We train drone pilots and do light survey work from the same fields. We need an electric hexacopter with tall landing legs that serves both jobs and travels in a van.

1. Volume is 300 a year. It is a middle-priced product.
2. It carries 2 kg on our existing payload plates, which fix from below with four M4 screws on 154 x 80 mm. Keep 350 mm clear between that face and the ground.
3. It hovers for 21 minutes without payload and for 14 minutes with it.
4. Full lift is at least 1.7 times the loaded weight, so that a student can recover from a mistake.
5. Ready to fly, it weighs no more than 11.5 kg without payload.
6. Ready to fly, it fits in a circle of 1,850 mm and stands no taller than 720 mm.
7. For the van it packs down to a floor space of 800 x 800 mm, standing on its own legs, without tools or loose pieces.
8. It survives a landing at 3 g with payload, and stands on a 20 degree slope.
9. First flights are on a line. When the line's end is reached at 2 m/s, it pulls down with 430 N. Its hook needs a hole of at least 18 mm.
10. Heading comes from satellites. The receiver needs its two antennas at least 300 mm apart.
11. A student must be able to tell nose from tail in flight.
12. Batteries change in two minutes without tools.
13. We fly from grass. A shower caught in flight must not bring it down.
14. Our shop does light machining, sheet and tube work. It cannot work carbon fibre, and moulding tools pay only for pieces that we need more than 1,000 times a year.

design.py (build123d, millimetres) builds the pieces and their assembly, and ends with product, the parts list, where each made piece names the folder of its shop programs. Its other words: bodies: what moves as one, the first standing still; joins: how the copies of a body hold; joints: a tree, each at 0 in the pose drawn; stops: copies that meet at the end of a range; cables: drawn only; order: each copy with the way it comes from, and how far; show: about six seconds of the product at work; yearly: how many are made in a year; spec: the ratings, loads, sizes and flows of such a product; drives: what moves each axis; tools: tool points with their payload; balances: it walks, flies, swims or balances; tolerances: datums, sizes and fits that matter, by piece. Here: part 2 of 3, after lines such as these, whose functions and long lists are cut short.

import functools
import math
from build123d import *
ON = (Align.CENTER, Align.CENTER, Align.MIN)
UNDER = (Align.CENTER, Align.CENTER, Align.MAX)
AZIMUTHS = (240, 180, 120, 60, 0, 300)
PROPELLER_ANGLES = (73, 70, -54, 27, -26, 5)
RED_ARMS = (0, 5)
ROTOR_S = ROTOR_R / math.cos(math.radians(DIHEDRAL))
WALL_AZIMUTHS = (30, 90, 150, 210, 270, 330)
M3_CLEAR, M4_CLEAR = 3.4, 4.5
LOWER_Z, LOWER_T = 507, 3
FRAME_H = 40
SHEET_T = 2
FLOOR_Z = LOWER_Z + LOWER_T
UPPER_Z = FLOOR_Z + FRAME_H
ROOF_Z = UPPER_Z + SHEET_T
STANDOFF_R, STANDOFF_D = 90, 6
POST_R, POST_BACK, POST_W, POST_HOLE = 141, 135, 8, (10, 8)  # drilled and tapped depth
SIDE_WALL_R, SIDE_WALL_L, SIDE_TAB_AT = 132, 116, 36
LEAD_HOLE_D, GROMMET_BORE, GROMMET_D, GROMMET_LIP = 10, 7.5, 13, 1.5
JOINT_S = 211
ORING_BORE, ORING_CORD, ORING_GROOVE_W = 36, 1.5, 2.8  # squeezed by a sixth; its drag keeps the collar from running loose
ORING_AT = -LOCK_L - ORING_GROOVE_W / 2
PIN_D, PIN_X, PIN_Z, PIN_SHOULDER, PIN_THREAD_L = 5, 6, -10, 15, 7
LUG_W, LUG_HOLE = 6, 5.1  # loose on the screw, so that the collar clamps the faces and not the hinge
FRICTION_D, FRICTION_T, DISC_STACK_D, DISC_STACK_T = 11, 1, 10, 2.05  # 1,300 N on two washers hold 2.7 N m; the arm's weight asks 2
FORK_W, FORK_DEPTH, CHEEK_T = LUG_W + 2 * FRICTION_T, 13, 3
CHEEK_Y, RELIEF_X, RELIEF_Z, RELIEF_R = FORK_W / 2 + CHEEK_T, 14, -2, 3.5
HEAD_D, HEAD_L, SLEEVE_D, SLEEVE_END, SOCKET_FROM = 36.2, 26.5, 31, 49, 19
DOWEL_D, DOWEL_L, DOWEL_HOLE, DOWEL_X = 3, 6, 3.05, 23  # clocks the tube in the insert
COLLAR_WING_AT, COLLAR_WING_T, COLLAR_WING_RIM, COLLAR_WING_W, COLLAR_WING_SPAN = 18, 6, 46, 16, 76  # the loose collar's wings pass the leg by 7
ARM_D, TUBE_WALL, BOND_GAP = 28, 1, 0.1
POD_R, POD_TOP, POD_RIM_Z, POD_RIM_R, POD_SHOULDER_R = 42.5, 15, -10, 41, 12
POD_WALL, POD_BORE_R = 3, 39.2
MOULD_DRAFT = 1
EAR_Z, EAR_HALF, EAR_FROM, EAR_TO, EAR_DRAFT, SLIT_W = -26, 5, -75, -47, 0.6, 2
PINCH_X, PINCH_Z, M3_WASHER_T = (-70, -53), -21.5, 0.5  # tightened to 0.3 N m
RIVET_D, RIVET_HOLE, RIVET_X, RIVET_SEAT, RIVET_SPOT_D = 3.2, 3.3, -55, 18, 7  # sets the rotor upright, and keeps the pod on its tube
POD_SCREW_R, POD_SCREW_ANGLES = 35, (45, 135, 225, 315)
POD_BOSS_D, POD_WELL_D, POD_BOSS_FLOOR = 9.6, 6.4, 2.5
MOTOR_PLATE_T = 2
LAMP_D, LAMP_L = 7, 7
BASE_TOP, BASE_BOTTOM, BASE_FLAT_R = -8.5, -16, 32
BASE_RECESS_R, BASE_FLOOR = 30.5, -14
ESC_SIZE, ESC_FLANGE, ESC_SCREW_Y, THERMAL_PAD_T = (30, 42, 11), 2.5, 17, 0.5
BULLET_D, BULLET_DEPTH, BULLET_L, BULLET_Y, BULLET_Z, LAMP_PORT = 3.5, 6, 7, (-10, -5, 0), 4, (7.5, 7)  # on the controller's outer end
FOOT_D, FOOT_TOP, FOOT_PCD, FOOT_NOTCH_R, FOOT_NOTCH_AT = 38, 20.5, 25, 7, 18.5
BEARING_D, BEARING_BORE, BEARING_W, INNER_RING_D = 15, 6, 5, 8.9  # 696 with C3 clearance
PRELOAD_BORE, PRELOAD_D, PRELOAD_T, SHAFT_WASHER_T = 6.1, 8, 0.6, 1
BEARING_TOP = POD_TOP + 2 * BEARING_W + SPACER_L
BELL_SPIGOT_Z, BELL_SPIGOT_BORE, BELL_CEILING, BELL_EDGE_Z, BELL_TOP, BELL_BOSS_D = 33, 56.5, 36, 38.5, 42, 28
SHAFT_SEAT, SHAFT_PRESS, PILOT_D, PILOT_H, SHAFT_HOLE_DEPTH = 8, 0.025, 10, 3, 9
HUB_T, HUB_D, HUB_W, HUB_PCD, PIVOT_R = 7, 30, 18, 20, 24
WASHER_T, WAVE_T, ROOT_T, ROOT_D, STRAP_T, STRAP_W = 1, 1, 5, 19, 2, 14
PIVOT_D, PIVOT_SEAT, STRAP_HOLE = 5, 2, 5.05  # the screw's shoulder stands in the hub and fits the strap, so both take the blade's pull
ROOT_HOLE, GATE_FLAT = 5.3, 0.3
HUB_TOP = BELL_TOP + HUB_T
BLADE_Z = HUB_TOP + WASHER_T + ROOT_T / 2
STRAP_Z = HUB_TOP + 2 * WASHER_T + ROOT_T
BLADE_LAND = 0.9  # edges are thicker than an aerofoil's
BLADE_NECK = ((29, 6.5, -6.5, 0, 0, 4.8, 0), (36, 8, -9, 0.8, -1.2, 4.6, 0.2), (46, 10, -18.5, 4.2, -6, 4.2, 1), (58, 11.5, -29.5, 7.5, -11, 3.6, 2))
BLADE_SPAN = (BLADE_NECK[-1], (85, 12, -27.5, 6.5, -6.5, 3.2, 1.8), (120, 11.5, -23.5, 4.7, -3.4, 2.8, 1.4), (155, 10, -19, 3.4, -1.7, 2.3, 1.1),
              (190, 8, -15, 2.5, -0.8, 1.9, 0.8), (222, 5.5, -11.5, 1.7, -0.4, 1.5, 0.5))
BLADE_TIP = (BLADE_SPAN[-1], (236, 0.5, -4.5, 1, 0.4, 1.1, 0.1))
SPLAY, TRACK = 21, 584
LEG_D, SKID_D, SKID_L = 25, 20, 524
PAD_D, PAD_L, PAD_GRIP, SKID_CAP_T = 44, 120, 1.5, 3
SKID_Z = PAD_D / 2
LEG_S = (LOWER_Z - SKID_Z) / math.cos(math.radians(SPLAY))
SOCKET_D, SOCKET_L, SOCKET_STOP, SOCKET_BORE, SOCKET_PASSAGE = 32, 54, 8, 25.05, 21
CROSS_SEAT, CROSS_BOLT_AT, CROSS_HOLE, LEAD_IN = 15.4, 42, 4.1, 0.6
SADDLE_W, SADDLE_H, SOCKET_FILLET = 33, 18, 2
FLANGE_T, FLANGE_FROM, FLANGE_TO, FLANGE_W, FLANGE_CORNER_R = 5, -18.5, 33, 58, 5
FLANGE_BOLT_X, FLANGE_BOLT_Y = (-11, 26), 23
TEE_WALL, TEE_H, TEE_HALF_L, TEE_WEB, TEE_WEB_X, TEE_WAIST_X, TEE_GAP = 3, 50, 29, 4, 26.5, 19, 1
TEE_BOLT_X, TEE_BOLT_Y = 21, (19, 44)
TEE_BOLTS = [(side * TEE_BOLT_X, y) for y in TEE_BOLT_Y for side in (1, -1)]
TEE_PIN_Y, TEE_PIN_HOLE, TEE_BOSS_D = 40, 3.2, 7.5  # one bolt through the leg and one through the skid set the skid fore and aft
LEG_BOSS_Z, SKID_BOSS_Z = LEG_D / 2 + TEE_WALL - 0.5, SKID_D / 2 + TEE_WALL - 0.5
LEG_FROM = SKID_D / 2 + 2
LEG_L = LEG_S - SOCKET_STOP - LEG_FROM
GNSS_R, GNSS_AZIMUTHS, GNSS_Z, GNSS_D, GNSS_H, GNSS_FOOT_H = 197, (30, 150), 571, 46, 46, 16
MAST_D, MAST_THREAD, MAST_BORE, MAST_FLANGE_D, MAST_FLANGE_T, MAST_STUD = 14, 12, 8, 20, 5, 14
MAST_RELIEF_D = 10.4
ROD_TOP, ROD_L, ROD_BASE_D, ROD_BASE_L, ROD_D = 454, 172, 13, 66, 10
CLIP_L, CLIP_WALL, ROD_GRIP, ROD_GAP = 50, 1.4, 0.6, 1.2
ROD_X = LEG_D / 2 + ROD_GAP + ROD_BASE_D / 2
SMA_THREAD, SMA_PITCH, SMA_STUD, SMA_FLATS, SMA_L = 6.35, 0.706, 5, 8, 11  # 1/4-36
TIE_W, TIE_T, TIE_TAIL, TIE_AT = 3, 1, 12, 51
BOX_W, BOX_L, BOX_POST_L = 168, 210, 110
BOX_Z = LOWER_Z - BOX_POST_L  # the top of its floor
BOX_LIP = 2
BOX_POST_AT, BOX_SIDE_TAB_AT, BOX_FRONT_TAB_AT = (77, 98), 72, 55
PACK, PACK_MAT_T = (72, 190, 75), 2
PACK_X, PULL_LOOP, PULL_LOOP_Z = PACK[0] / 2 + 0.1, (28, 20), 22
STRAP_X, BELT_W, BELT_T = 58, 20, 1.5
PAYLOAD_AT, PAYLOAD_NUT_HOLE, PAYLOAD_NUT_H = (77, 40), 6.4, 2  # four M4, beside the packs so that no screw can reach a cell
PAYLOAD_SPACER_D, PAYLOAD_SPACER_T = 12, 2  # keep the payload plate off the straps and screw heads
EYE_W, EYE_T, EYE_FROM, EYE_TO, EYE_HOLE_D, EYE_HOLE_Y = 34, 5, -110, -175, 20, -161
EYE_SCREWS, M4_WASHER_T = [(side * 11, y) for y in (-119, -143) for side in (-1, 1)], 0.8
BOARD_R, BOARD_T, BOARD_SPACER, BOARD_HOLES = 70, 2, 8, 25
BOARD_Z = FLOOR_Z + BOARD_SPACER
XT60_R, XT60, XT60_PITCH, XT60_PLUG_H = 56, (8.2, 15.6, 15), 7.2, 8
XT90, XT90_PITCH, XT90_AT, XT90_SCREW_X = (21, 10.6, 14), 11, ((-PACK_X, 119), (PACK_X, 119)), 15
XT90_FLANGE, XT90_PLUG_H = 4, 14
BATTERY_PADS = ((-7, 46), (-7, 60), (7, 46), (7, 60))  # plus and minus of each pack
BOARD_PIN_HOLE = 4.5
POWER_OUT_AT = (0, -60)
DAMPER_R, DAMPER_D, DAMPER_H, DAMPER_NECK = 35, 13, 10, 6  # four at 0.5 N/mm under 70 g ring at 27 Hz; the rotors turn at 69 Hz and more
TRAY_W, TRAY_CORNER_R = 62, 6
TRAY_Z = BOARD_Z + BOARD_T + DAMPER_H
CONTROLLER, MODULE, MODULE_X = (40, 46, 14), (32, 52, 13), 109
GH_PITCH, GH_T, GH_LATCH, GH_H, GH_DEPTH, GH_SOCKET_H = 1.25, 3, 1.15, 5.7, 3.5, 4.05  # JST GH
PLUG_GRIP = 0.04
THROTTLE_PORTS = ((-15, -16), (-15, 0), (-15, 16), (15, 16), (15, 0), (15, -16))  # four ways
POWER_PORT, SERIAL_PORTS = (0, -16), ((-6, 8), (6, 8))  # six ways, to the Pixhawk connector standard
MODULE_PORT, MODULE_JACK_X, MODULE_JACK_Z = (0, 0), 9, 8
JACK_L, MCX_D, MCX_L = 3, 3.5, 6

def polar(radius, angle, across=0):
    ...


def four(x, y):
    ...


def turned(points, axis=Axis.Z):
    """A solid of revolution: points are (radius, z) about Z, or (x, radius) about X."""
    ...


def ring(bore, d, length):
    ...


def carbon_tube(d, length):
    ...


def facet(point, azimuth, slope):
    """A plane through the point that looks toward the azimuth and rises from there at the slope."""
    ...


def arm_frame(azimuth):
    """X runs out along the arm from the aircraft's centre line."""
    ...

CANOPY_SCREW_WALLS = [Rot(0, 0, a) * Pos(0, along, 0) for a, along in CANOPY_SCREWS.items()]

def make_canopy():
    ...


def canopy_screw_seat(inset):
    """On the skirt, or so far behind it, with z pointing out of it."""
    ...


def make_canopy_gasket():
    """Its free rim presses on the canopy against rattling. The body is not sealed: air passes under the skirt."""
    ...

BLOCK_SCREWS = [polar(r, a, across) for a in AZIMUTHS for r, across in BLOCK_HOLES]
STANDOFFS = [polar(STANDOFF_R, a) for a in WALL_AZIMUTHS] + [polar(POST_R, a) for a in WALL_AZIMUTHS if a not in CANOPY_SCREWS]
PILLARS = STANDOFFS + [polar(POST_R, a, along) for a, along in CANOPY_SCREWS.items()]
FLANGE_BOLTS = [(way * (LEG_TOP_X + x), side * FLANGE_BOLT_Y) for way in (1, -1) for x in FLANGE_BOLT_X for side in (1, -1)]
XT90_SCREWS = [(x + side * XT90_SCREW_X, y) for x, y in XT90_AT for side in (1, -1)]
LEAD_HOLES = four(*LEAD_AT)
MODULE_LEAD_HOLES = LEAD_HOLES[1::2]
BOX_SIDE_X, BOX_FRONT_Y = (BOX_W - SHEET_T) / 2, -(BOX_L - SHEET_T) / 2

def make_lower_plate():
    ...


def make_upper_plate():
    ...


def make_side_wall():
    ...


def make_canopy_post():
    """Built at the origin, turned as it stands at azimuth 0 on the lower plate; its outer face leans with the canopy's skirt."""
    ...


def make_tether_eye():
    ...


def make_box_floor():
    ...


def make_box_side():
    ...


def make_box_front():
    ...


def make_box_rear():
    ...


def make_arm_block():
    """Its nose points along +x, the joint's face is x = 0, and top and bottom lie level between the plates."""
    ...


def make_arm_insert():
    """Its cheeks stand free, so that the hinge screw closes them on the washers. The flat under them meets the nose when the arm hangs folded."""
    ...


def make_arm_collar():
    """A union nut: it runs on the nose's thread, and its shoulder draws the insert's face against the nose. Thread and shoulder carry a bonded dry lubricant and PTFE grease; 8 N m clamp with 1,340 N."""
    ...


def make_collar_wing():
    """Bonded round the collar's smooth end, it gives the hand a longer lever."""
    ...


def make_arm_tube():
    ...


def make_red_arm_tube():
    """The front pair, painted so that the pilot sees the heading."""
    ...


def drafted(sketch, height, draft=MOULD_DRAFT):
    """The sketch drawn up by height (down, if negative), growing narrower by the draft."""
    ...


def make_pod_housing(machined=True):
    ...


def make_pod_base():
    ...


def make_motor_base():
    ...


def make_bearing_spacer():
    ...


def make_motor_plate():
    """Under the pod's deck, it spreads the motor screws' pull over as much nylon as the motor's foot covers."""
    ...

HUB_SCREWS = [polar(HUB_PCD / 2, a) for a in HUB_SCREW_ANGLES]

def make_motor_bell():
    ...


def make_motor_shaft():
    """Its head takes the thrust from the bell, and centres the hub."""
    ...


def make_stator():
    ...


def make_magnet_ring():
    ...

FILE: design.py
# ---------------------------------------------------------------- propeller

def make_hub():
    with BuildPart() as hub:
        with BuildSketch() as plan:
            SlotCenterToCenter(2 * PIVOT_R, HUB_W)
            Circle(HUB_D / 2)
            fillet([v for v in plan.vertices() if abs(v.X) < HUB_D / 2 and abs(abs(v.Y) - HUB_W / 2) < 0.01], 9)
            Circle(PILOT_D / 2, mode=Mode.SUBTRACT)
            with PolarLocations(PIVOT_R, 2):
                Circle(2, mode=Mode.SUBTRACT)  # M4
            with Locations(*HUB_SCREWS):
                Circle(M3_CLEAR / 2, mode=Mode.SUBTRACT)
        extrude(amount=HUB_T)
        with Locations((0, 0, HUB_T)):
            with PolarLocations(PIVOT_R, 2):
                Cylinder(PIVOT_D / 2, PIVOT_SEAT, align=UNDER, mode=Mode.SUBTRACT)
    return hub.part


def make_hub_strap(bored=True):
    with BuildPart() as strap:
        with BuildSketch():
            SlotCenterToCenter(2 * PIVOT_R, STRAP_W)
            SlotOverall(26, 7, mode=Mode.SUBTRACT)
            if bored:
                with PolarLocations(PIVOT_R, 2):
                    Circle(STRAP_HOLE / 2, mode=Mode.SUBTRACT)
        extrude(amount=STRAP_T)
    return strap.part


def camber_line(row):
    """(across, height, thickness) from the leading edge to the trailing edge."""
    _, lead, trail, lead_z, trail_z, thick, camber = row
    chord = ((0, 0), (0.05, 0.45), (0.15, 0.82), (0.33, 1), (0.55, 0.85), (0.8, 0.45), (1, 0))
    land = max(BLADE_LAND, 0.3 * thick)
    return [(lead + (trail - lead) * u, lead_z + (trail_z - lead_z) * u + 4 * camber * u * (1 - u), land + (thick - land) * full) for u, full in chord]


def blade_section(row):
    top, bottom = ([(y, z + side * t / 2) for y, z, t in camber_line(row)] for side in (1, -1))
    with BuildSketch(Plane.YZ.offset(row[0] - PIVOT_R)) as section:
        with BuildLine():
            Spline(*top)
            Line(top[-1], bottom[-1])
            Spline(*bottom[::-1])
            Line(bottom[0], top[0])
        make_face()
    return section.sketch.face()


def make_blade_ccw():
    """The pivot is the origin, and the leading edge lies toward +y."""
    r, h = ROOT_D / 2, ROOT_T / 2
    with BuildPart() as blade:
        for rows in (BLADE_NECK, BLADE_SPAN, BLADE_TIP):
            loft([blade_section(row) for row in rows])
        add(turned([(ROOT_HOLE / 2, -h), (r - 0.15, -h), (r, 0), (r - 0.15, h), (ROOT_HOLE / 2, h)]))
        split(bisect_by=Plane.YZ.offset(GATE_FLAT - r))
    return blade.part


def make_blade_cw():
    with BuildPart() as blade:
        mirror(make_blade_ccw(), about=Plane.XZ)
    return blade.part


# ---------------------------------------------------------------- legs

FLANGE_FRAME = Rot(0, SPLAY, 0)  # the lower plate's underside, as the leg socket sees it


def socket_barrel():
    """Round, with a flat for each end of the cross bolt."""
    with BuildSketch() as plan:
        Circle(SOCKET_D / 2)
        Rectangle(2 * CROSS_SEAT, 2 * SOCKET_D, mode=Mode.INTERSECT)
    return plan.sketch


def make_leg_socket():
    """Z runs up the leg, to the origin on the lower plate's underside."""
    r = SOCKET_BORE / 2
    with BuildPart() as socket:
        with BuildSketch(Plane(FLANGE_FRAME)):
            with Locations(((FLANGE_FROM + FLANGE_TO) / 2, 0)):
                RectangleRounded(FLANGE_TO - FLANGE_FROM, FLANGE_W, FLANGE_CORNER_R)
        extrude(amount=-SOCKET_L)
        split(bisect_by=Plane.XY.offset(-SADDLE_H))
        extrude(Pos(0, 0, -SOCKET_L) * socket_barrel(), amount=SOCKET_L - SADDLE_H)
        fillet(socket.faces().filter_by(Plane.XY).sort_by(Axis.Z)[-1].inner_wires().edges(), SOCKET_FILLET)
        with BuildSketch(Plane(FLANGE_FRAME * Location(Plane.YZ))):  # leaves an ear on each side of the saddle
            with Locations(*[(side * (SADDLE_W + FLANGE_W) / 2, -FLANGE_T - SOCKET_L / 2) for side in (1, -1)]):
                RectangleRounded(FLANGE_W, SOCKET_L, SOCKET_FILLET)
        extrude(amount=SOCKET_L, both=True, mode=Mode.SUBTRACT)
        add(turned([(0, -SOCKET_L), (r + LEAD_IN, -SOCKET_L), (r, LEAD_IN - SOCKET_L), (r, -SOCKET_STOP), (SOCKET_PASSAGE / 2, -SOCKET_STOP),
                    (SOCKET_PASSAGE / 2, SOCKET_STOP), (0, SOCKET_STOP)]), mode=Mode.SUBTRACT)
        with Locations(Location((0, 0, -CROSS_BOLT_AT), (0, 90, 0))):
            Cylinder(CROSS_HOLE / 2, 2 * SOCKET_D, mode=Mode.SUBTRACT)
        with Locations(*[FLANGE_FRAME * Pos(x, side * FLANGE_BOLT_Y, 0) for x in FLANGE_BOLT_X for side in (1, -1)]):
            Cylinder(M4_CLEAR / 2, FLANGE_T, align=UNDER, mode=Mode.SUBTRACT)
    return socket.part


LEG_HOLES = [(LEG_L + SOCKET_STOP - CROSS_BOLT_AT, CROSS_HOLE), (TEE_PIN_Y - LEG_FROM, TEE_PIN_HOLE)]


def cross_drilled(d, length, holes):
    with BuildPart() as tube:
        add(carbon_tube(d, length))
        for z, hole_d in holes:
            with Locations(Location((0, 0, z), (0, 90, 0))):
                Cylinder(hole_d / 2, 2 * d, mode=Mode.SUBTRACT)
    return tube.part


def make_leg_tube():
    return cross_drilled(LEG_D, LEG_L, LEG_HOLES)


def make_skid_tube():
    return cross_drilled(SKID_D, SKID_L, [(SKID_L / 2, TEE_PIN_HOLE)])


def tee_seats():
    """The room of both tubes, on past the tee's ends; the leg's end stands on a ledge."""
    r = LEG_D / 2
    with BuildPart() as seats:
        with Locations(Rot(-90, 0, 0)):
            Cylinder(r, 2 * TEE_H, align=ON)
        split(bisect_by=facet((0, LEG_FROM, r), 90, 90 + MOULD_DRAFT))
        with Locations(Rot(-90, 0, 0)):
            add(turned([(0, 3), (r - 4, 3), (r - 2, LEG_FROM), (0, LEG_FROM)]))
        Cylinder(SKID_D / 2, 4 * TEE_H, rotation=(0, 90, 0))
    return seats.part


def make_tee_half():
    """The skid runs along x, the leg along y. Two alike close on the tubes, with a gap left between them."""
    skid_r, leg_r = SKID_D / 2 + TEE_WALL, LEG_D / 2 + TEE_WALL
    low, high = TEE_BOLT_Y
    edge = [(TEE_WEB_X, 5), (TEE_WEB_X, low + 5), (TEE_WAIST_X, (low + high) / 2), (TEE_WEB_X, high - 5), (TEE_WEB_X, TEE_H + 6)]
    with BuildPart() as tee:
        Cylinder(skid_r, 2 * TEE_HALF_L, rotation=(0, 90, 0))
        with Locations(Rot(-90, 0, 0)):
            add(turned([(0, 0), (skid_r - 2.5, 0), (leg_r, LEG_FROM - 1), (leg_r, TEE_H), (0, TEE_H)]))
        with BuildSketch(Plane.XY.offset(TEE_WEB), mode=Mode.PRIVATE) as web:
            Polygon(*edge, *[(-x, y) for x, y in edge[::-1]], align=None)
            fillet([v for v in web.vertices() if v.Y > low], 4)
        add(drafted(web.sketch, -TEE_WEB, -2 * MOULD_DRAFT))
        for y, top in ((0, SKID_BOSS_Z), (TEE_PIN_Y, LEG_BOSS_Z)):
            with Locations((0, y, top)):
                Cone(TEE_BOSS_D / 2 + 1, TEE_BOSS_D / 2, TEE_WALL, align=UNDER)
                Cone(TEE_BOSS_D / 2, TEE_BOSS_D / 2 + 1, TEE_WALL, align=ON, mode=Mode.SUBTRACT)
        split(bisect_by=Plane.XY.offset(TEE_GAP / 2))
        for reach, azimuth in ((TEE_HALF_L, 0), (TEE_H, 90), (TEE_HALF_L, 180)):
            split(bisect_by=facet((*polar(reach, azimuth), 0), azimuth, 90 - MOULD_DRAFT), keep=Keep.BOTTOM)
        add(tee_seats(), mode=Mode.SUBTRACT)
        with Locations(*TEE_BOLTS):
            Cylinder(M3_CLEAR / 2, 3 * TEE_WEB, mode=Mode.SUBTRACT)
        with Locations((0, 0), (0, TEE_PIN_Y)):
            Cylinder(TEE_PIN_HOLE / 2, LEG_BOSS_Z, align=ON, mode=Mode.SUBTRACT)
    return tee.part


def make_skid_pad():
    """Foam tube, stretched over the skid."""
    return ring(SKID_D - PAD_GRIP, PAD_D, PAD_L)


# ---------------------------------------------------------------- antennas

MAST_H = GNSS_Z - FLOOR_Z
MAST_FOOT = LOWER_T + 7
MAST_OUTLINE = [(MAST_THREAD / 2 - 0.7, -MAST_FOOT), (MAST_THREAD / 2, 0.7 - MAST_FOOT), (MAST_THREAD / 2, -2), (MAST_RELIEF_D / 2, -2), (MAST_RELIEF_D / 2, 0),  # M12 x 1
                (MAST_FLANGE_D / 2, 0), (MAST_FLANGE_D / 2, 2), (MAST_D / 2, MAST_FLANGE_T),
                (MAST_D / 2, MAST_H - 2 * MAST_FLANGE_T - 3), (MAST_FLANGE_D / 2, MAST_H - 2 * MAST_FLANGE_T), (MAST_FLANGE_D / 2, MAST_H),
                (MAST_RELIEF_D / 2, MAST_H), (MAST_RELIEF_D / 2, MAST_H + 2), (MAST_THREAD / 2, MAST_H + 2),
                (MAST_THREAD / 2, MAST_H + MAST_STUD - 0.7), (MAST_THREAD / 2 - 0.7, MAST_H + MAST_STUD)]


def make_antenna_post():
    return turned([(MAST_BORE / 2, -MAST_FOOT), *MAST_OUTLINE, (MAST_BORE / 2, MAST_H + MAST_STUD)])


def make_antenna_clip():
    """Its large ring is slid on the leg and bonded, and its small one squeezes the antenna's soft sleeve."""
    sleeve, eye = LEG_D / 2 + BOND_GAP, (ROD_BASE_D - ROD_GRIP) / 2
    with BuildPart() as clip:
        with BuildSketch() as rings:
            Circle(sleeve + CLIP_WALL)
            with Locations((ROD_X, 0)):
                Circle(eye + CLIP_WALL)
            fillet([v for v in rings.vertices() if abs(v.Y) > 1], 0.4)
            Circle(sleeve, mode=Mode.SUBTRACT)
            with Locations((ROD_X, 0)):
                Circle(eye, mode=Mode.SUBTRACT)
        extrude(amount=CLIP_L)
    return clip.part


def make_gnss_antenna():
    r = GNSS_D / 2
    with BuildPart() as antenna:
        add(turned([(0, 0), (r - 1, 0), (r, 1), (r, GNSS_FOOT_H - 0.6), (r - 0.7, GNSS_FOOT_H), (r - 1.6, GNSS_H), (0, GNSS_H)]))
        fillet(antenna.edges().sort_by(Axis.Z)[-1], 2)
        Cylinder(MAST_THREAD / 2, MAST_STUD + 2, align=ON, mode=Mode.SUBTRACT)  # M12 x 1
    return antenna.part


def make_rod_antenna():
    """It hangs from z = 0, where its SMA thread stands."""
    with BuildPart() as rod:
        add(turned([(0, SMA_STUD), (SMA_THREAD / 2, SMA_STUD), (SMA_THREAD / 2, 0), (ROD_BASE_D / 2 - 1, 0), (ROD_BASE_D / 2, -1), (ROD_BASE_D / 2, -ROD_BASE_L),
                    (ROD_D / 2 + 0.5, -ROD_BASE_L - 6), (ROD_D / 2, -ROD_L), (0, -ROD_L)]))
        fillet(rod.edges().sort_by(Axis.Z)[0], 2.5)
    return rod.part


def make_antenna_plug():
    with BuildPart() as plug:
        with BuildSketch():
            RegularPolygon(SMA_FLATS / 2, 6, major_radius=False, rotation=30)
        extrude(amount=SMA_STUD + 2)
        Cylinder(2.5, SMA_L, align=ON)
        Cylinder(SMA_THREAD / 2, SMA_STUD + 1, align=ON, mode=Mode.SUBTRACT)
    return plug.part


def make_cable_tie():
    """Round one leg socket and the rod antenna's lead, with its tail left on."""
    r = SOCKET_D / 2
    tangent = math.degrees(math.acos(r / (ROD_X + 3)))
    with BuildPart() as tie:
        with BuildSketch() as loop:
            Polygon(polar(r + TIE_T, -tangent), (ROD_X + 3 + TIE_T, -0.5), (ROD_X + 3 + TIE_T, 0.5), polar(r + TIE_T, tangent), align=None)
            Circle(r + TIE_T)
            Polygon(polar(r, -tangent), (ROD_X + 3, 0), polar(r, tangent), align=None, mode=Mode.SUBTRACT)
            Circle(r, mode=Mode.SUBTRACT)
            with Locations((-r - TIE_T / 2, 0)):
                Rectangle(4, 4.5, align=(Align.MAX, Align.CENTER))
                Rectangle(TIE_TAIL, TIE_T, align=(Align.MAX, Align.CENTER))
        extrude(amount=TIE_W / 2, both=True)
    return tie.part


# ---------------------------------------------------------------- avionics

DAMPERS = [polar(DAMPER_R, a) for a in (0, 90, 180, 270)]


def make_distribution_board():
    with BuildPart() as board:
        with BuildSketch():
            Circle(BOARD_R)
            with Locations(*four(BOARD_HOLES, BOARD_HOLES)):
                Circle(1.6, mode=Mode.SUBTRACT)
            with Locations(*DAMPERS):
                Circle(DAMPER_NECK / 2, mode=Mode.SUBTRACT)
            with Locations(*BATTERY_PADS, *[polar(XT60_R, a, side * XT60_PITCH / 2) for a in AZIMUTHS for side in (1, -1)]):
                Circle(BOARD_PIN_HOLE / 2, mode=Mode.SUBTRACT)
        extrude(amount=BOARD_T)
    return board.part


def make_controller_tray():
    with BuildPart() as tray:
        with BuildSketch():
            RectangleRounded(TRAY_W, TRAY_W, TRAY_CORNER_R, rotation=45)
            with Locations(*DAMPERS):
                Circle(DAMPER_NECK / 2, mode=Mode.SUBTRACT)
        extrude(amount=SHEET_T)
    return tray.part


# ---------------------------------------------------------------- bought parts

SCREW_HEADS = {3: (5.5, 3, 2.5), 4: (7, 4, 3)}  # ISO 4762: across, high, key
BUTTON_HEADS = {3: (5.7, 1.65, 2), 4: (7.6, 2.2, 2.5)}  # ISO 7380
LOCK_NUTS = {3: (5.5, 2.4, 4), 4: (7, 3.2, 5)}  # ISO 10511: across flats, hexagon, overall


def keyed(outline, key, depth):
    with BuildPart() as screw:
        add(turned(outline))
        with BuildSketch(Plane.XY.offset(outline[-1][1])):
            RegularPolygon(key / 2, 6, major_radius=False)
        extrude(amount=-depth, mode=Mode.SUBTRACT)
    return screw.part


def shank(d, length):
    return [(0, -length), (0.38 * d, -length), (d / 2, 0.12 * d - length), (d / 2, 0)]


@functools.cache
def cap_screw(d, length):
    across, high, key = SCREW_HEADS[d]
    return keyed([*shank(d, length), (across / 2, 0), (across / 2, 0.9 * high), (across / 2 - 0.1 * high, high), (0, high)], key, 0.55 * high)


@functools.cache
def button_screw(d, length):
    across, high, key = BUTTON_HEADS[d]
    return keyed([*shank(d, length), (across / 2, 0), (across / 2, 0.15 * high), (0.42 * across, 0.55 * high), (0.24 * across, high), (0, high)], key, 0.6 * high)


def nut(d, flats, hexagon, overall):
    with BuildPart() as body:
        with BuildSketch():
            RegularPolygon(flats / 2, 6, major_radius=False)
        extrude(amount=hexagon)
        if overall > hexagon:
            with Locations((0, 0, hexagon)):
                Cone(0.47 * flats, 0.4 * flats, overall - hexagon, align=ON)
        Cylinder(d / 2, overall, align=ON, mode=Mode.SUBTRACT)
    return body.part


PIVOT_SHOULDER = PIVOT_SEAT + 2 * WASHER_T + ROOT_T + STRAP_T + WAVE_T


def make_pivot_screw():
    tip = [(r, z - PIVOT_SHOULDER) for r, z in shank(4, HUB_T - PIVOT_SEAT)]
    return keyed([*tip, (PIVOT_D / 2 - 0.01, -PIVOT_SHOULDER), (PIVOT_D / 2 - 0.01, 0), (4.5, 0), (4.5, 2.8), (3.8, 3.5), (0, 3.5)], 3, 2.2)


def make_hinge_screw():
    tip = [(r, z - PIN_SHOULDER) for r, z in shank(4, PIN_THREAD_L)]
    return keyed([*tip, (PIN_D / 2 - 0.015, -PIN_SHOULDER), (PIN_D / 2 - 0.015, 0), (4.5, 0), (4.5, 1.4), (3.9, 2), (0, 2)], 2.5, 1.6)


def make_dowel():
    r = DOWEL_D / 2
    return turned([(0, 0), (r - 0.3, 0), (r, 0.3), (r, DOWEL_L - 0.3), (r - 0.3, DOWEL_L), (0, DOWEL_L)])


def make_rivet():
    """As set, from its head at z = 0 through the pod and the tube's wall."""
    r, bulb = RIVET_D / 2, 0.7 * RIVET_D
    grip = RIVET_SEAT - math.sqrt((ARM_D / 2 - TUBE_WALL) ** 2 - bulb ** 2)
    with BuildPart() as rivet:
        with BuildSketch(Plane.XZ):
            with BuildLine():
                Polyline((0.9, 1), (0.9, -grip), (0, -grip), (0, -grip - 3), (r, -grip - 3), (bulb, -grip - 2), (bulb, -grip), (r, -grip), (r, 0), (RIVET_D, 0))
                RadiusArc((RIVET_D, 0), (0.9, 1), -5)
            make_face()
        revolve(axis=Axis.Z)
    return rivet.part


def make_payload_nut():
    # Its knurl cuts into the hole; it is drawn as a plain, tight shank
    r = PAYLOAD_NUT_HOLE / 2 + 0.04
    return turned([(2, -1.5), (r - 0.3, -1.5), (r, -1.2), (r, 0), (4.35, 0), (4.35, PAYLOAD_NUT_H), (2, PAYLOAD_NUT_H)])


def make_o_ring():
    with BuildPart() as seal:
        Torus((ORING_BORE + ORING_CORD) / 2, ORING_CORD / 2)
    return seal.part


def grommet(panel):
    bore, groove, rim = GROMMET_BORE / 2, LEAD_HOLE_D / 2, GROMMET_D / 2
    return turned([(bore, -GROMMET_LIP), (rim - 1, -GROMMET_LIP), (rim, 0), (groove, 0), (groove, panel), (rim, panel), (rim - 1, panel + GROMMET_LIP), (bore, panel + GROMMET_LIP)])


BULLET_SOCKETS = [Location((ESC_SIZE[0] / 2, y, BULLET_Z), (0, 90, 0)) for y in BULLET_Y]
LAMP_SOCKET = Location((ESC_SIZE[0] / 2 - GH_DEPTH, *LAMP_PORT), (0, 90, 0))


def round_plug(d, depth, length):
    """A pin below z = 0, and its sleeve above."""
    pin, sleeve = (d + PLUG_GRIP) / 2, d / 2 + 0.35
    return turned([(0, -depth), (pin - 0.4, -depth), (pin, 0.4 - depth), (pin, 0), (sleeve, 0), (sleeve, length), (0, length)])


def make_speed_controller():
    width, length, height = ESC_SIZE
    with BuildPart() as esc:
        with BuildSketch():
            RectangleRounded(width, length, 3)
            with GridLocations(1, 2 * ESC_SCREW_Y, 1, 2):
                Circle(1.6, mode=Mode.SUBTRACT)
        extrude(amount=ESC_FLANGE)
        Box(width, 2 * ESC_SCREW_Y - 8, height, align=ON)
        with Locations(*BULLET_SOCKETS):
            Cylinder(BULLET_D / 2, BULLET_DEPTH, align=UNDER, mode=Mode.SUBTRACT)
        extrude(LAMP_SOCKET * gh_outline(2), amount=GH_DEPTH, mode=Mode.SUBTRACT)
    return esc.part


def make_thermal_pad():
    with BuildPart() as pad:
        with BuildSketch():
            RectangleRounded(*ESC_SIZE[:2], 3)
            with GridLocations(1, 2 * ESC_SCREW_Y, 1, 2):
                Circle(2, mode=Mode.SUBTRACT)
        extrude(amount=THERMAL_PAD_T)
    return pad.part


def make_lamp():
    r = LAMP_D / 2 - BOND_GAP / 2
    return turned([(0, -LAMP_L), (r - 0.4, -LAMP_L), (r, 0.4 - LAMP_L), (r, -0.1), (r + 0.5, -0.1), (r + 0.5, 0.3), (r - 1.2, 0.9), (0, 1.2)])


def xt_outline(width, length):
    """The keyed outline of an XT plug: two corners at its minus end are bevelled."""
    with BuildSketch() as outline:
        Rectangle(width, length)
        chamfer(outline.vertices().group_by(Axis.Y)[0], 0.3 * width)
    return outline.sketch


def xt_socket(width, length, height):
    with BuildPart() as socket:
        extrude(xt_outline(width, length), amount=height)
        extrude(Pos(0, 0, height) * xt_outline(width - 2, length - 2), amount=-7, mode=Mode.SUBTRACT)
    return socket.part


def xt_plug(width, length, height):
    with BuildPart() as plug:
        extrude(xt_outline(width, length), amount=height)
        extrude(xt_outline(width - 2 + PLUG_GRIP, length - 2 + PLUG_GRIP), amount=-7)
    return plug.part


def make_battery_socket():
    """XT90E; z = 0 is the panel's underside, and the mouth looks along +z."""
    length, width, height = XT90
    with BuildPart() as socket:
        with Locations((0, 0, XT90_FLANGE - height)):
            add(xt_socket(width, length, height))
        with BuildSketch():
            SlotCenterToCenter(2 * XT90_SCREW_X, width + 3, rotation=90)
            add(xt_outline(width - 1, length - 1), mode=Mode.SUBTRACT)
            with GridLocations(1, 2 * XT90_SCREW_X, 1, 2):
                Circle(1.6, mode=Mode.SUBTRACT)
        extrude(amount=XT90_FLANGE)
    return socket.part


def gh_width(ways):
    return (ways + 1) * GH_PITCH


def gh_outline(ways, grip=0):
    with BuildSketch() as outline:
        Rectangle(GH_T + grip, gh_width(ways) + grip)
        with Locations((GH_T / 2, 0)):
            Rectangle(2 * GH_LATCH, 2.5)
    return outline.sketch


def gh_plug(ways):
    with BuildPart() as plug:
        extrude(gh_outline(ways, PLUG_GRIP), amount=GH_H)
    return plug.part


def make_power_socket():
    with BuildPart() as socket:
        Box(GH_T + GH_PITCH, gh_width(6) + 2, GH_SOCKET_H, align=ON)
        extrude(Pos(0, 0, GH_SOCKET_H) * gh_outline(6), amount=-GH_DEPTH, mode=Mode.SUBTRACT)
    return socket.part


MODULE_JACKS = [Location((side * MODULE_JACK_X, MODULE[1] / 2 + JACK_L, MODULE_JACK_Z), (-90, 0, 0)) for side in (1, -1)]


def electronics(size, ports, jacks=()):
    """A cased module with JST GH sockets in its lid, listed by their ways, and MCX jacks, whose plugs pass the posts and grommets."""
    with BuildPart() as case:
        Box(*size, align=ON)
        fillet(case.edges().filter_by(Axis.Z), 3)
        chamfer(case.edges().group_by(Axis.Z)[-1], 0.8)
        with BuildSketch(Plane.XY.offset(size[2])):
            for ways, places in ports.items():
                with Locations(*places):
                    add(gh_outline(ways))
        extrude(amount=-GH_DEPTH, mode=Mode.SUBTRACT)
        for jack in jacks:
            with Locations(jack):
                Cylinder(3, JACK_L, align=UNDER)
                Cylinder(MCX_D / 2, JACK_L, align=UNDER, mode=Mode.SUBTRACT)
    return case.part


def make_damper():
    """A hollow ball that buttons into the board and the tray; z = 0 is its lower shoulder."""
    neck, lip, bore, half = DAMPER_NECK / 2, DAMPER_NECK / 2 + 1.2, DAMPER_NECK / 2 - 1.2, DAMPER_H / 2
    groove = half + SHEET_T
    with BuildPart() as damper:
        with BuildSketch(Plane((0, 0, half), x_dir=(1, 0, 0), z_dir=(0, -1, 0))):
            with BuildLine():
                RadiusArc((DAMPER_D / 2, 0), (lip, half), -DAMPER_D / 2)
                Polyline((lip, half), (neck, half), (neck, groove), (lip, groove), (neck, groove + 1.5), (bore, groove + 1.5), (bore, half - 1), (lip - 0.5, half - 1))
                RadiusArc((lip - 0.5, half - 1), (DAMPER_D / 2 - 1, 0), DAMPER_D / 2 - 1)
                mirror(about=Plane.XZ)
            make_face()
        revolve(axis=Axis.Z)
    return damper.part


def make_battery():
    """A loop of webbing at its rear end lifts it over the sill and draws it out."""
    length, height = PULL_LOOP
    with BuildPart() as pack:
        Box(*PACK, align=ON)
        fillet(pack.edges().filter_by(Axis.Y), 4)
        with BuildSketch(Plane.YZ):
            with Locations((PACK[1] / 2, PULL_LOOP_Z)):
                SlotOverall(2 * length, height)
                SlotOverall(2 * (length - BELT_T), height - 2 * BELT_T, mode=Mode.SUBTRACT)
        extrude(amount=BELT_W / 2, both=True)
    return pack.part


def make_battery_mat():
    with BuildPart() as mat:
        with BuildSketch():
            RectangleRounded(2 * PACK[0] - 6, PACK[1] - 10, 5)
        extrude(amount=PACK_MAT_T)
    return mat.part


def make_battery_strap():
    """From the floor's slot over the length of one pack, out over the sill, and closed under the floor."""
    end, edge, top = PACK[1] / 2, BOX_L / 2 + BOX_LIP + 0.1, PACK_MAT_T + PACK[2]
    with BuildPart() as strap:
        with BuildSketch(Plane.YZ):
            inside = Polygon((-end, -LOWER_T), (edge, -LOWER_T), (edge, 0), (end, top), (-end, top), align=None)
            offset(amount=BELT_T)
            add(inside, mode=Mode.SUBTRACT)
        extrude(amount=BELT_W / 2, both=True)
    return strap.part


def make_skid_cap():
    # Its ribs fold over in the tube; they are drawn as one plain, tight stem
    bore = SKID_D / 2 - TUBE_WALL + 0.02
    return turned([(0, SKID_CAP_T), (SKID_D / 2 - 1, SKID_CAP_T), (SKID_D / 2, SKID_CAP_T - 1), (SKID_D / 2, 0), (bore, 0), (bore, -10), (bore - 0.8, -11),
                   (bore - 1.6, -11), (bore - 1.6, 0), (0, 0)])


# ---------------------------------------------------------------- places

ALONG_X, ALONG_Y, FLIP = Rot(0, 90, 0), Rot(-90, 0, 0), Rot(180, 0, 0)  # they turn +z to +x, +y and -z
ARMS = [arm_frame(a) for a in AZIMUTHS]
JOINTS = [arm * Pos(JOINT_S, 0, 0) for arm in ARMS]
PODS = [arm * Pos(ROTOR_S, 0, 0) for arm in ARMS]
ROTORS = [pod * Rot(0, 0, a) for pod, a in zip(PODS, PROPELLER_ANGLES)]
PIVOTS = [rotor * Rot(0, 0, a) * Pos(PIVOT_R, 0, 0) for rotor in ROTORS for a in (0, 180)]
LEGS = [Rot(0, 0, a) * Pos(TRACK / 2, 0, SKID_Z) * Rot(0, -SPLAY, 0) for a in (0, 180)]
TEES = [leg * Location(Plane.YZ) for leg in LEGS]
SKID_ENDS = [leg * Rot(-90 * way, 0, 0) * Pos(0, 0, SKID_L / 2) for leg in LEGS for way in (1, -1)]
MASTS = [Pos(*polar(GNSS_R, a), FLOOR_Z) for a in GNSS_AZIMUTHS]
XT60S = [Rot(0, 0, a) * Pos(XT60_R, 0, BOARD_Z + BOARD_T) for a in AZIMUTHS]
XT90S = [Pos(x, y, LOWER_Z) * Rot(0, 0, 90) * FLIP for x, y in XT90_AT]
CONTROLLER_AT = Pos(0, 0, TRAY_Z + SHEET_T)
RECEIVER_AT, RADIO_AT = Pos(-MODULE_X, 0, ROOF_Z), Pos(MODULE_X, 0, ROOF_Z) * Rot(0, 0, 180)
POWER_SOCKET_AT = Pos(*POWER_OUT_AT, BOARD_Z + BOARD_T) * Rot(0, 0, 90)
THROTTLE_PLUGS = [CONTROLLER_AT * Pos(*p, CONTROLLER[2] - GH_DEPTH) for p in THROTTLE_PORTS]
SIGNAL_PLUGS = [POWER_SOCKET_AT * Pos(0, 0, GH_SOCKET_H - GH_DEPTH), *[CONTROLLER_AT * Pos(*p, CONTROLLER[2] - GH_DEPTH) for p in (POWER_PORT, *SERIAL_PORTS)],
                *[m * Pos(*MODULE_PORT, MODULE[2] - GH_DEPTH) for m in (RECEIVER_AT, RADIO_AT)]]
PACKS = [Pos(side * PACK_X, 0, BOX_Z + PACK_MAT_T) for side in (-1, 1)]
HINGES = [joint * Pos(PIN_X, 0, PIN_Z) * ALONG_Y for joint in JOINTS]
UPRIGHT = Rot(90, 0, 0)
ESC_Z = BASE_FLOOR + THERMAL_PAD_T
EAR_SEAT = EAR_HALF + 0.02
MOTOR_PLATE_Z = POD_TOP - POD_WALL - MOTOR_PLATE_T


def level(points, z, flip=False):
    return [Location((*p, z), (180 * flip, 0, 0)) for p in points]


def round_about(radius, angles=(45, 135, 225, 315)):
    return [polar(radius, a) for a in angles]

if __name__ == "__main__":
    side_wall, canopy_post, box_side = make_side_wall(), make_canopy_post(), make_box_side()
    block, insert, collar, arm_tube, red_arm_tube = make_arm_block(), make_arm_insert(), make_arm_collar(), make_arm_tube(), make_red_arm_tube()
    housing, pod_base, motor_base, spacer = make_pod_housing(), make_pod_base(), make_motor_base(), make_bearing_spacer()
    bell, shaft, stator, magnet_ring = make_motor_bell(), make_motor_shaft(), make_stator(), make_magnet_ring()
    hub, hub_strap, blade_ccw, blade_cw = make_hub(), make_hub_strap(), make_blade_ccw(), make_blade_cw()
    leg_socket, leg_tube, skid_tube, tee_half, skid_pad = make_leg_socket(), make_leg_tube(), make_skid_tube(), make_tee_half(), make_skid_pad()
    mast, clip, gnss_antenna, rod_antenna = make_antenna_post(), make_antenna_clip(), make_gnss_antenna(), make_rod_antenna()
    hinge_screw, o_ring, pivot_screw, skid_cap, rivet = make_hinge_screw(), make_o_ring(), make_pivot_screw(), make_skid_cap(), make_rivet()
    esc, thermal_pad, lamp, damper, motor_plate = make_speed_controller(), make_thermal_pad(), make_lamp(), make_damper(), make_motor_plate()
    signal_plug, throttle_plug, lamp_plug, antenna_plug = gh_plug(6), gh_plug(4), gh_plug(2), make_antenna_plug()
    phase_plug, coax_plug = round_plug(BULLET_D, BULLET_DEPTH, BULLET_L), round_plug(MCX_D, JACK_L, MCX_L)
    battery, battery_strap, battery_socket = make_battery(), make_battery_strap(), make_battery_socket()
    arm_socket, arm_plug, battery_plug = xt_socket(*XT60), xt_plug(*XT60[:2], XT60_PLUG_H), xt_plug(XT90[1], XT90[0], XT90_PLUG_H)
    standoff, box_post, board_spacer = ring(3, STANDOFF_D, FRAME_H), ring(3, STANDOFF_D - 1, BOX_POST_L), ring(3, STANDOFF_D, BOARD_SPACER)
    inner_ring, outer_ring = ring(BEARING_BORE, INNER_RING_D, BEARING_W), ring(INNER_RING_D + 0.4, BEARING_D, BEARING_W)
    nylon_washer, wave_spring, shaft_washer = ring(5.3, 10, WASHER_T), ring(5.3, 10, WAVE_T), ring(3.2, 8, SHAFT_WASHER_T)
    m3_nut, m4_nut, mast_nut = nut(3, *LOCK_NUTS[3]), nut(4, *LOCK_NUTS[4]), nut(MAST_THREAD, 18, 6, 6)
    friction_washer, disc_springs, preload_spring = ring(5.2, FRICTION_D, FRICTION_T), ring(5.2, DISC_STACK_D, DISC_STACK_T), ring(PRELOAD_BORE, PRELOAD_D, PRELOAD_T)
    m3_washer, m4_washer, dowel = ring(3.2, 7, M3_WASHER_T), ring(4.3, 9, M4_WASHER_T), make_dowel()
    collar_wing, payload_spacer = make_collar_wing(), ring(M4_CLEAR, PAYLOAD_SPACER_D, PAYLOAD_SPACER_T)
    module = electronics(MODULE, {6: [MODULE_PORT]}, MODULE_JACKS)
    payload_nut, lower_grommet, upper_grommet = make_payload_nut(), grommet(LOWER_T), grommet(SHEET_T)
    bearing_levels = (POD_TOP, BEARING_TOP - BEARING_W)

    assembly = Compound(children=[
        Pos(0, 0, LOWER_Z) * make_lower_plate(),  # Lower plate-1
        Pos(0, 0, UPPER_Z) * make_upper_plate(),  # Upper plate-1
        Location() * make_canopy(),  # Canopy-1
        Pos(0, 0, ROOF_Z) * make_canopy_gasket(),  # Canopy gasket-1
        *[Rot(0, 0, a + 90) * Pos(0, -SIDE_WALL_R, FLOOR_Z) * UPRIGHT * side_wall for a in WALL_AZIMUTHS],  # Side wall
        *[wall * Pos(POST_R, 0, FLOOR_Z) * canopy_post for wall in CANOPY_SCREW_WALLS],  # Canopy post
        *[wall * canopy_screw_seat(0) * button_screw(3, 8) for wall in CANOPY_SCREW_WALLS],  # Canopy screw
        *[at * standoff for at in level(STANDOFFS, FLOOR_Z)],  # Standoff
        *[at * button_screw(3, 8) for at in level(PILLARS, LOWER_Z, True) + level(PILLARS, ROOF_Z)],  # Plate screw
        *[at * button_screw(4, 10) for at in level(BLOCK_SCREWS, LOWER_Z, True) + level(BLOCK_SCREWS, ROOF_Z)],  # Block screw
        *[at * lower_grommet for at in level(LEAD_HOLES, LOWER_Z)],  # Lower grommet
        *[at * upper_grommet for at in level(MODULE_LEAD_HOLES, UPPER_Z)],  # Upper grommet
        Pos(0, 0, LOWER_Z - EYE_T) * make_tether_eye(),  # Tether eye-1
        *[at * button_screw(4, 16) for at in level(EYE_SCREWS, LOWER_Z - EYE_T, True)],  # Eye screw
        *[at * m4_washer for at in level(EYE_SCREWS, FLOOR_Z)],  # Eye washer
        *[at * m4_nut for at in level(EYE_SCREWS, FLOOR_Z + M4_WASHER_T)],  # Eye nut

        *[joint * block for joint in JOINTS],  # Arm block
        *[joint * Pos(ORING_AT, 0, 0) * ALONG_X * o_ring for joint in JOINTS],  # Collar O-ring
        *[joint * insert for joint in JOINTS],  # Arm insert
        *[hinge * Pos(0, 0, z) * friction_washer for hinge in HINGES for z in (LUG_W / 2, -FORK_W / 2)],  # Friction washer
        *[hinge * Pos(0, 0, CHEEK_Y) * disc_springs for hinge in HINGES],  # Hinge spring
        *[hinge * Pos(0, 0, CHEEK_Y + DISC_STACK_T) * hinge_screw for hinge in HINGES],  # Hinge screw
        *[hinge * Pos(0, 0, -CHEEK_Y) * FLIP * m4_nut for hinge in HINGES],  # Hinge nut
        *[joint * Pos(DOWEL_X, 0, HEAD_D / 2 - 0.1 - DOWEL_L) * dowel for joint in JOINTS],  # Tube dowel
        *[joint * collar for joint in JOINTS],  # Arm collar
        *[joint * Pos(COLLAR_WING_AT, 0, 0) * ALONG_X * collar_wing for joint in JOINTS],  # Collar wing
        *[JOINTS[k] * Pos(SOCKET_FROM, 0, 0) * ALONG_X * red_arm_tube for k in RED_ARMS],  # Red arm tube
        *[JOINTS[k] * Pos(SOCKET_FROM, 0, 0) * ALONG_X * arm_tube for k in range(6) if k not in RED_ARMS],  # Arm tube

        *[pod * housing for pod in PODS],  # Pod housing
        *[pod * Pos(x, y, PINCH_Z) * ALONG_Y * m3_washer for pod in PODS for y in (-EAR_SEAT - M3_WASHER_T, EAR_SEAT) for x in PINCH_X],  # Pinch washer
        *[pod * Pos(x, -EAR_SEAT - M3_WASHER_T, PINCH_Z) * UPRIGHT * cap_screw(3, 16) for pod in PODS for x in PINCH_X],  # Pinch screw
        *[pod * Pos(x, EAR_SEAT + M3_WASHER_T, PINCH_Z) * ALONG_Y * m3_nut for pod in PODS for x in PINCH_X],  # Pinch nut
        *[pod * Pos(RIVET_X, -RIVET_SEAT, 0) * UPRIGHT * rivet for pod in PODS],  # Pod rivet
        *[pod * Pos(POD_R, 0, 0) * ALONG_X * lamp for pod in PODS],  # Lamp
        *[pod * pod_base for pod in PODS],  # Pod base
        *[pod * at * cap_screw(3, 8) for pod in PODS for at in level(round_about(POD_SCREW_R), BASE_TOP + POD_BOSS_FLOOR)],  # Base screw
        *[pod * Pos(0, 0, BASE_FLOOR) * thermal_pad for pod in PODS],  # Thermal pad
        *[pod * Pos(0, 0, ESC_Z) * esc for pod in PODS],  # Speed controller
        *[pod * Pos(0, side * ESC_SCREW_Y, ESC_Z + ESC_FLANGE) * cap_screw(3, 8) for pod in PODS for side in (1, -1)],  # Controller screw
        *[pod * Pos(0, 0, ESC_Z) * socket * phase_plug for pod in PODS for socket in BULLET_SOCKETS],  # Phase plug
        *[pod * Pos(0, 0, ESC_Z) * LAMP_SOCKET * lamp_plug for pod in PODS],  # Lamp plug
        *[pod * motor_base for pod in PODS],  # Motor base
        *[pod * Pos(0, 0, MOTOR_PLATE_Z) * motor_plate for pod in PODS],  # Motor plate
        *[pod * at * cap_screw(3, 10) for pod in PODS for at in level(round_about(FOOT_PCD / 2), MOTOR_PLATE_Z, True)],  # Motor screw
        *[pod * stator for pod in PODS],  # Stator
        *[pod * Pos(0, 0, z) * outer_ring for pod in PODS for z in bearing_levels],  # Bearing outer ring
        *[pod * Pos(0, 0, POD_TOP + BEARING_W) * spacer for pod in PODS],  # Bearing spacer

        *[rotor * Pos(0, 0, z) * inner_ring for rotor in ROTORS for z in bearing_levels],  # Bearing inner ring
        *[rotor * Pos(0, 0, BEARING_TOP) * preload_spring for rotor in ROTORS],  # Preload spring
        *[rotor * shaft for rotor in ROTORS],  # Motor shaft
        *[rotor * Pos(0, 0, POD_TOP - SHAFT_WASHER_T) * shaft_washer for rotor in ROTORS],  # Shaft washer
        *[rotor * Pos(0, 0, POD_TOP - SHAFT_WASHER_T) * FLIP * cap_screw(3, 6) for rotor in ROTORS],  # Shaft screw
        *[rotor * bell for rotor in ROTORS],  # Motor bell
        *[rotor * magnet_ring for rotor in ROTORS],  # Magnet ring
        *[rotor * Pos(0, 0, BELL_TOP) * hub for rotor in ROTORS],  # Hub
        *[rotor * at * cap_screw(3, 12) for rotor in ROTORS for at in level(HUB_SCREWS, HUB_TOP)],  # Hub screw
        *[rotor * Pos(0, 0, STRAP_Z) * hub_strap for rotor in ROTORS],  # Hub strap
        *[pivot * Pos(0, 0, z) * nylon_washer for pivot in PIVOTS for z in (HUB_TOP, STRAP_Z - WASHER_T)],  # Blade washer
        *[pivot * Pos(0, 0, STRAP_Z + STRAP_T) * wave_spring for pivot in PIVOTS],  # Wave spring
        *[pivot * Pos(0, 0, HUB_TOP - PIVOT_SEAT + PIVOT_SHOULDER) * pivot_screw for pivot in PIVOTS],  # Pivot screw
        *[pivot * Pos(0, 0, BLADE_Z) * blade_ccw for k, pivot in enumerate(PIVOTS) if k % 4 < 2],  # Blade CCW
        *[pivot * Pos(0, 0, BLADE_Z) * blade_cw for k, pivot in enumerate(PIVOTS) if k % 4 > 1],  # Blade CW

        *[leg * Pos(0, 0, LEG_S) * leg_socket for leg in LEGS],  # Leg socket
        *[at * cap_screw(4, 16) for at in level(FLANGE_BOLTS, FLOOR_Z)],  # Socket screw
        *[at * m4_nut for at in level(FLANGE_BOLTS, LOWER_Z - FLANGE_T, True)],  # Socket nut
        *[leg * Pos(0, 0, LEG_FROM) * leg_tube for leg in LEGS],  # Leg tube
        *[leg * Pos(CROSS_SEAT, 0, LEG_S - CROSS_BOLT_AT) * ALONG_X * cap_screw(4, 40) for leg in LEGS],  # Cross bolt
        *[leg * Pos(-CROSS_SEAT, 0, LEG_S - CROSS_BOLT_AT) * Rot(0, -90, 0) * m4_nut for leg in LEGS],  # Cross nut
        *[at * Rot(0, turn, 0) * tee_half for at in TEES for turn in (180, 0)],  # Tee half
        *[at * hole * cap_screw(3, 14) for at in TEES for hole in level(TEE_BOLTS, TEE_WEB)],  # Tee screw
        *[at * Pos(0, TEE_PIN_Y, LEG_BOSS_Z) * button_screw(3, 35) for at in TEES],  # Leg bolt
        *[at * Pos(0, 0, SKID_BOSS_Z) * button_screw(3, 30) for at in TEES],  # Skid bolt
        *[at * hole * m3_nut for at in TEES for hole in (*level(TEE_BOLTS, -TEE_WEB, True), Pos(0, TEE_PIN_Y, -LEG_BOSS_Z) * FLIP, Pos(0, 0, -SKID_BOSS_Z) * FLIP)],  # Tee nut
        *[leg * Pos(0, -SKID_L / 2, 0) * ALONG_Y * skid_tube for leg in LEGS],  # Skid tube
        *[end * skid_cap for end in SKID_ENDS],  # Skid cap
        *[end * Pos(0, 0, SKID_CAP_T - PAD_L) * skid_pad for end in SKID_ENDS],  # Skid pad
        *[leg * Pos(0, 0, ROD_TOP - ROD_BASE_L + 4) * clip for leg in LEGS],  # Antenna clip
        *[leg * Pos(ROD_X, 0, ROD_TOP) * rod_antenna for leg in LEGS],  # Rod antenna
        *[leg * Pos(ROD_X, 0, ROD_TOP) * antenna_plug for leg in LEGS],  # Antenna plug
        LEGS[1] * Pos(0, 0, LEG_S - TIE_AT) * make_cable_tie(),  # Cable tie-1
        *[at * mast for at in MASTS],  # Antenna post
        *[at * Pos(0, 0, -LOWER_T) * FLIP * mast_nut for at in MASTS],  # Post nut
        *[at * Pos(0, 0, MAST_H) * gnss_antenna for at in MASTS],  # Satellite antenna

        Pos(0, 0, BOX_Z - LOWER_T) * make_box_floor(),  # Box floor-1
        Pos(0, BOX_FRONT_Y, BOX_Z) * UPRIGHT * make_box_front(),  # Box front-1
        Pos(0, -BOX_FRONT_Y, BOX_Z) * UPRIGHT * make_box_rear(),  # Box rear-1
        *[Pos(side * BOX_SIDE_X, 0, BOX_Z) * Rot(0, 0, 90) * UPRIGHT * box_side for side in (1, -1)],  # Box side
        *[at * box_post for at in level(four(*BOX_POST_AT), BOX_Z)],  # Box post
        *[at * button_screw(3, 12) for at in level(four(*BOX_POST_AT), BOX_Z - LOWER_T, True) + level(four(*BOX_POST_AT), FLOOR_Z)],  # Box screw
        *[at * payload_nut for at in level(four(*PAYLOAD_AT), BOX_Z)],  # Payload nut
        *[at * payload_spacer for at in level(four(*PAYLOAD_AT), BOX_Z - LOWER_T, True)],  # Payload spacer
        Pos(0, 0, BOX_Z) * make_battery_mat(),  # Battery mat-1
        *[at * battery for at in PACKS],  # Battery
        *[Pos(side * STRAP_X, 0, BOX_Z) * battery_strap for side in (-1, 1)],  # Battery strap
        *[at * battery_socket for at in XT90S],  # Battery socket
        *[at * button_screw(3, 12) for at in level(XT90_SCREWS, LOWER_Z - XT90_FLANGE, True)],  # Panel screw
        *[at * m3_nut for at in level(XT90_SCREWS, FLOOR_Z)],  # Panel nut
        *[at * Pos(0, 0, XT90_FLANGE) * battery_plug for at in XT90S],  # Battery plug

        *[at * board_spacer for at in level(four(BOARD_HOLES, BOARD_HOLES), FLOOR_Z)],  # Board spacer
        *[at * button_screw(3, 6) for at in level(four(BOARD_HOLES, BOARD_HOLES), LOWER_Z, True)],  # Spacer screw
        Pos(0, 0, BOARD_Z) * make_distribution_board(),  # Distribution board-1
        *[at * arm_socket for at in XT60S],  # Arm socket
        *[at * Pos(0, 0, XT60[2]) * arm_plug for at in XT60S],  # Arm plug
        POWER_SOCKET_AT * make_power_socket(),  # Power socket-1
        *[at * button_screw(3, 6) for at in level(four(BOARD_HOLES, BOARD_HOLES), BOARD_Z + BOARD_T)],  # Board screw
        *[at * damper for at in level(DAMPERS, BOARD_Z + BOARD_T)],  # Damper
        Pos(0, 0, TRAY_Z) * make_controller_tray(),  # Controller tray-1
        CONTROLLER_AT * electronics(CONTROLLER, {4: THROTTLE_PORTS, 6: [POWER_PORT, *SERIAL_PORTS]}),  # Flight controller-1
        RECEIVER_AT * module,  # Satellite receiver-1
        RADIO_AT * module,  # Radio-1
        *[at * signal_plug for at in SIGNAL_PLUGS],  # Signal plug
        *[at * throttle_plug for at in THROTTLE_PLUGS],  # Throttle plug
        *[at * jack * coax_plug for at in (RECEIVER_AT, RADIO_AT) for jack in MODULE_JACKS],  # Coax plug
    ])


# ---------------------------------------------------------------- the product

def made(folder, material, finish, **more):
    return {"folder": folder, "material": material, "finish": finish, **more}


def bought(name, finish, material, grams, *threads):
    return {"bought": name, "finish": finish, "material": material, "grams": grams, **({"threads": list(threads)} if threads else {})}


def thread(d, pitch, start, end, male=False):
    return {"male": male, "d": d, "pitch": pitch, "from": start, "to": end}


def steel(name, finish="stainless steel"):
    return {"bought": name, "finish": finish}


def tapped_ends(length, depth):
    return thread(3, 0.5, [0, 0, 0], [0, 0, depth]), thread(3, 0.5, [0, 0, length], [0, 0, length - depth])


ALLOY, STRONG_ALLOY, LAMINATE, NYLON = "aluminium 6061-T6", "aluminium 7075-T6", "G10 laminate", "PA6-GF30"
CARBON, BLACK, ANODISED, DARK = "#1d1e21 plastic", "#26272b plastic", "#202124 anodised", "blackened steel"

MOTOR_SET = "frameless outrunner motor 63 x 13, 24 slots, 28 poles, 330 rpm/V, 22.2 V 30 A"
ARM_AMPS = 30  # the speed controllers' current limit

PIECES = {
    "Lower plate": made("lower_plate", LAMINATE, CARBON),
    "Upper plate": made("upper_plate", LAMINATE, CARBON),
    "Canopy": made("canopy", "ASA", "#f7f7f9 plastic"),
    "Canopy gasket": made("canopy_gasket", "foam", "black rubber"),
    "Side wall": made("side_wall", LAMINATE, CARBON),
    "Canopy post": made("canopy_post", ALLOY, "#b01c1c anodised"),
    "Tether eye": made("tether_eye", ALLOY, "aluminium"),
    "Arm block": made("arm_block", STRONG_ALLOY, ANODISED),
    "Arm insert": made("arm_insert", STRONG_ALLOY, ANODISED),
    "Arm collar": made("arm_collar", ALLOY, ANODISED),
    "Collar wing": made("collar_wing", ALLOY, ANODISED),
    "Red arm tube": made("red_arm_tube", LAMINATE, "#c8321e paint"),
    "Arm tube": made("arm_tube", LAMINATE, CARBON),
    "Pod housing": made("pod_housing", NYLON, BLACK),
    "Pod base": made("pod_base", ALLOY, ANODISED),
    "Motor base": made("motor_base", ALLOY, ANODISED),
    "Bearing spacer": made("bearing_spacer", ALLOY, "aluminium"),
    "Motor plate": made("motor_plate", ALLOY, "aluminium"),
    "Motor shaft": made("motor_shaft", "stainless steel 420", "stainless steel"),
    "Motor bell": made("motor_bell", ALLOY, ANODISED),
    "Hub": made("hub", ALLOY, ANODISED),
    "Hub strap": made("hub_strap", ALLOY, ANODISED),
    "Blade CCW": made("blade_ccw", NYLON, "#30343f plastic"),
    "Blade CW": made("blade_cw", NYLON, "#30343f plastic"),
    "Leg socket": made("leg_socket", ALLOY, ANODISED),
    "Leg tube": made("leg_tube", LAMINATE, CARBON),
    "Tee half": made("tee_half", NYLON, BLACK),
    "Skid tube": made("skid_tube", LAMINATE, CARBON),
    "Skid pad": made("skid_pad", "foam", "#e6e6ec plastic"),
    "Antenna clip": made("antenna_clip", "PA12", BLACK),
    "Antenna post": made("antenna_post", ALLOY, ANODISED),
    "Box floor": made("box_floor", LAMINATE, CARBON),
    "Box front": made("box_front", LAMINATE, CARBON),
    "Box rear": made("box_rear", LAMINATE, CARBON),
    "Box side": made("box_side", LAMINATE, CARBON),
    "Battery mat": made("battery_mat", "foam", "black rubber"),
    "Distribution board": made("distribution_board", "FR4", "#14408c plastic"),
    "Controller tray": made("controller_tray", LAMINATE, CARBON),

    "Stator": bought(MOTOR_SET, "copper", "copper", 105),
    "Magnet ring": bought(MOTOR_SET, DARK, "steel", 54),
    "Speed controller": bought(f"potted brushless speed controller 6S 40 A with telemetry, short-circuit cut-off and a current limit set to {ARM_AMPS} A", BLACK, "aluminium", 30),
    "Thermal pad": bought("silicone thermal pad 30 x 42 x 0.5", "#8fb4d8 plastic", "silicone", 1.5),
    "Lamp": bought("LED lamp 7 mm with bezel, red, 5 V 0.3 W", "#e0202c plastic", "PC", 1),
    "Flight controller": bought("flight controller with gyros, accelerometers, barometer and compass, 5 V 3 W", "#4a4d52 paint", "aluminium", 55),
    "Satellite receiver": bought("two-antenna RTK satellite receiver, 5 V 1.5 W", "#4a4d52 paint", "aluminium", 40),
    "Radio": bought("2.4 GHz radio transceiver module for control and telemetry, 5 V 3 W", "#4a4d52 paint", "aluminium", 45),
    "Satellite antenna": bought("helical GNSS antenna 46 x 46, M12 x 1, with a lead of 600 to an MCX plug", BLACK, "ASA", 35, thread(MAST_THREAD, 1, [0, 0, 0], [0, 0, MAST_STUD + 2])),
    "Rod antenna": bought("2.4 GHz rod antenna 5 dBi, SMA", BLACK, "TPE", 20, thread(SMA_THREAD, SMA_PITCH, [0, 0, 0], [0, 0, SMA_STUD], True)),
    "Antenna plug": bought("SMA crimp plug", "brass", "brass", 3, thread(SMA_THREAD, SMA_PITCH, [0, 0, 0], [0, 0, SMA_STUD + 1])),
    "Coax plug": bought("MCX crimp plug", "brass", "brass", 0.8),
    "Cable tie": {**bought("cable tie 3 x 150", BLACK, "PA6", 0.5), "flexible": True},
    "Battery": bought("lithium polymer battery 6S 22.2 V 13 Ah 15C with protection board, 100 A fuse, thermistor and pull loop", "#33363c plastic", "PVC", 1750),
    "Battery strap": bought("hook-and-loop battery strap 20 x 640", "black fabric", "fabric", 10),
    "Battery socket": bought("XT90E panel socket 90 A", "#e8b400 plastic", "PA6", 12),
    "Battery plug": bought("XT90-S anti-spark plug 90 A", "#e8b400 plastic", "PA6", 9),
    "Arm socket": bought("XT60PB board socket 30 A", "#e8b400 plastic", "PA6", 4),
    "Arm plug": bought("XT60 plug 30 A", "#e8b400 plastic", "PA6", 4),
    "Phase plug": bought("bullet plug 3.5 mm 40 A with sleeve", "brass", "brass", 0.7),
    "Power socket": bought("JST GH board socket BM06B-GHS, 6 ways", "#efe9dc plastic", "PA6", 0.3),
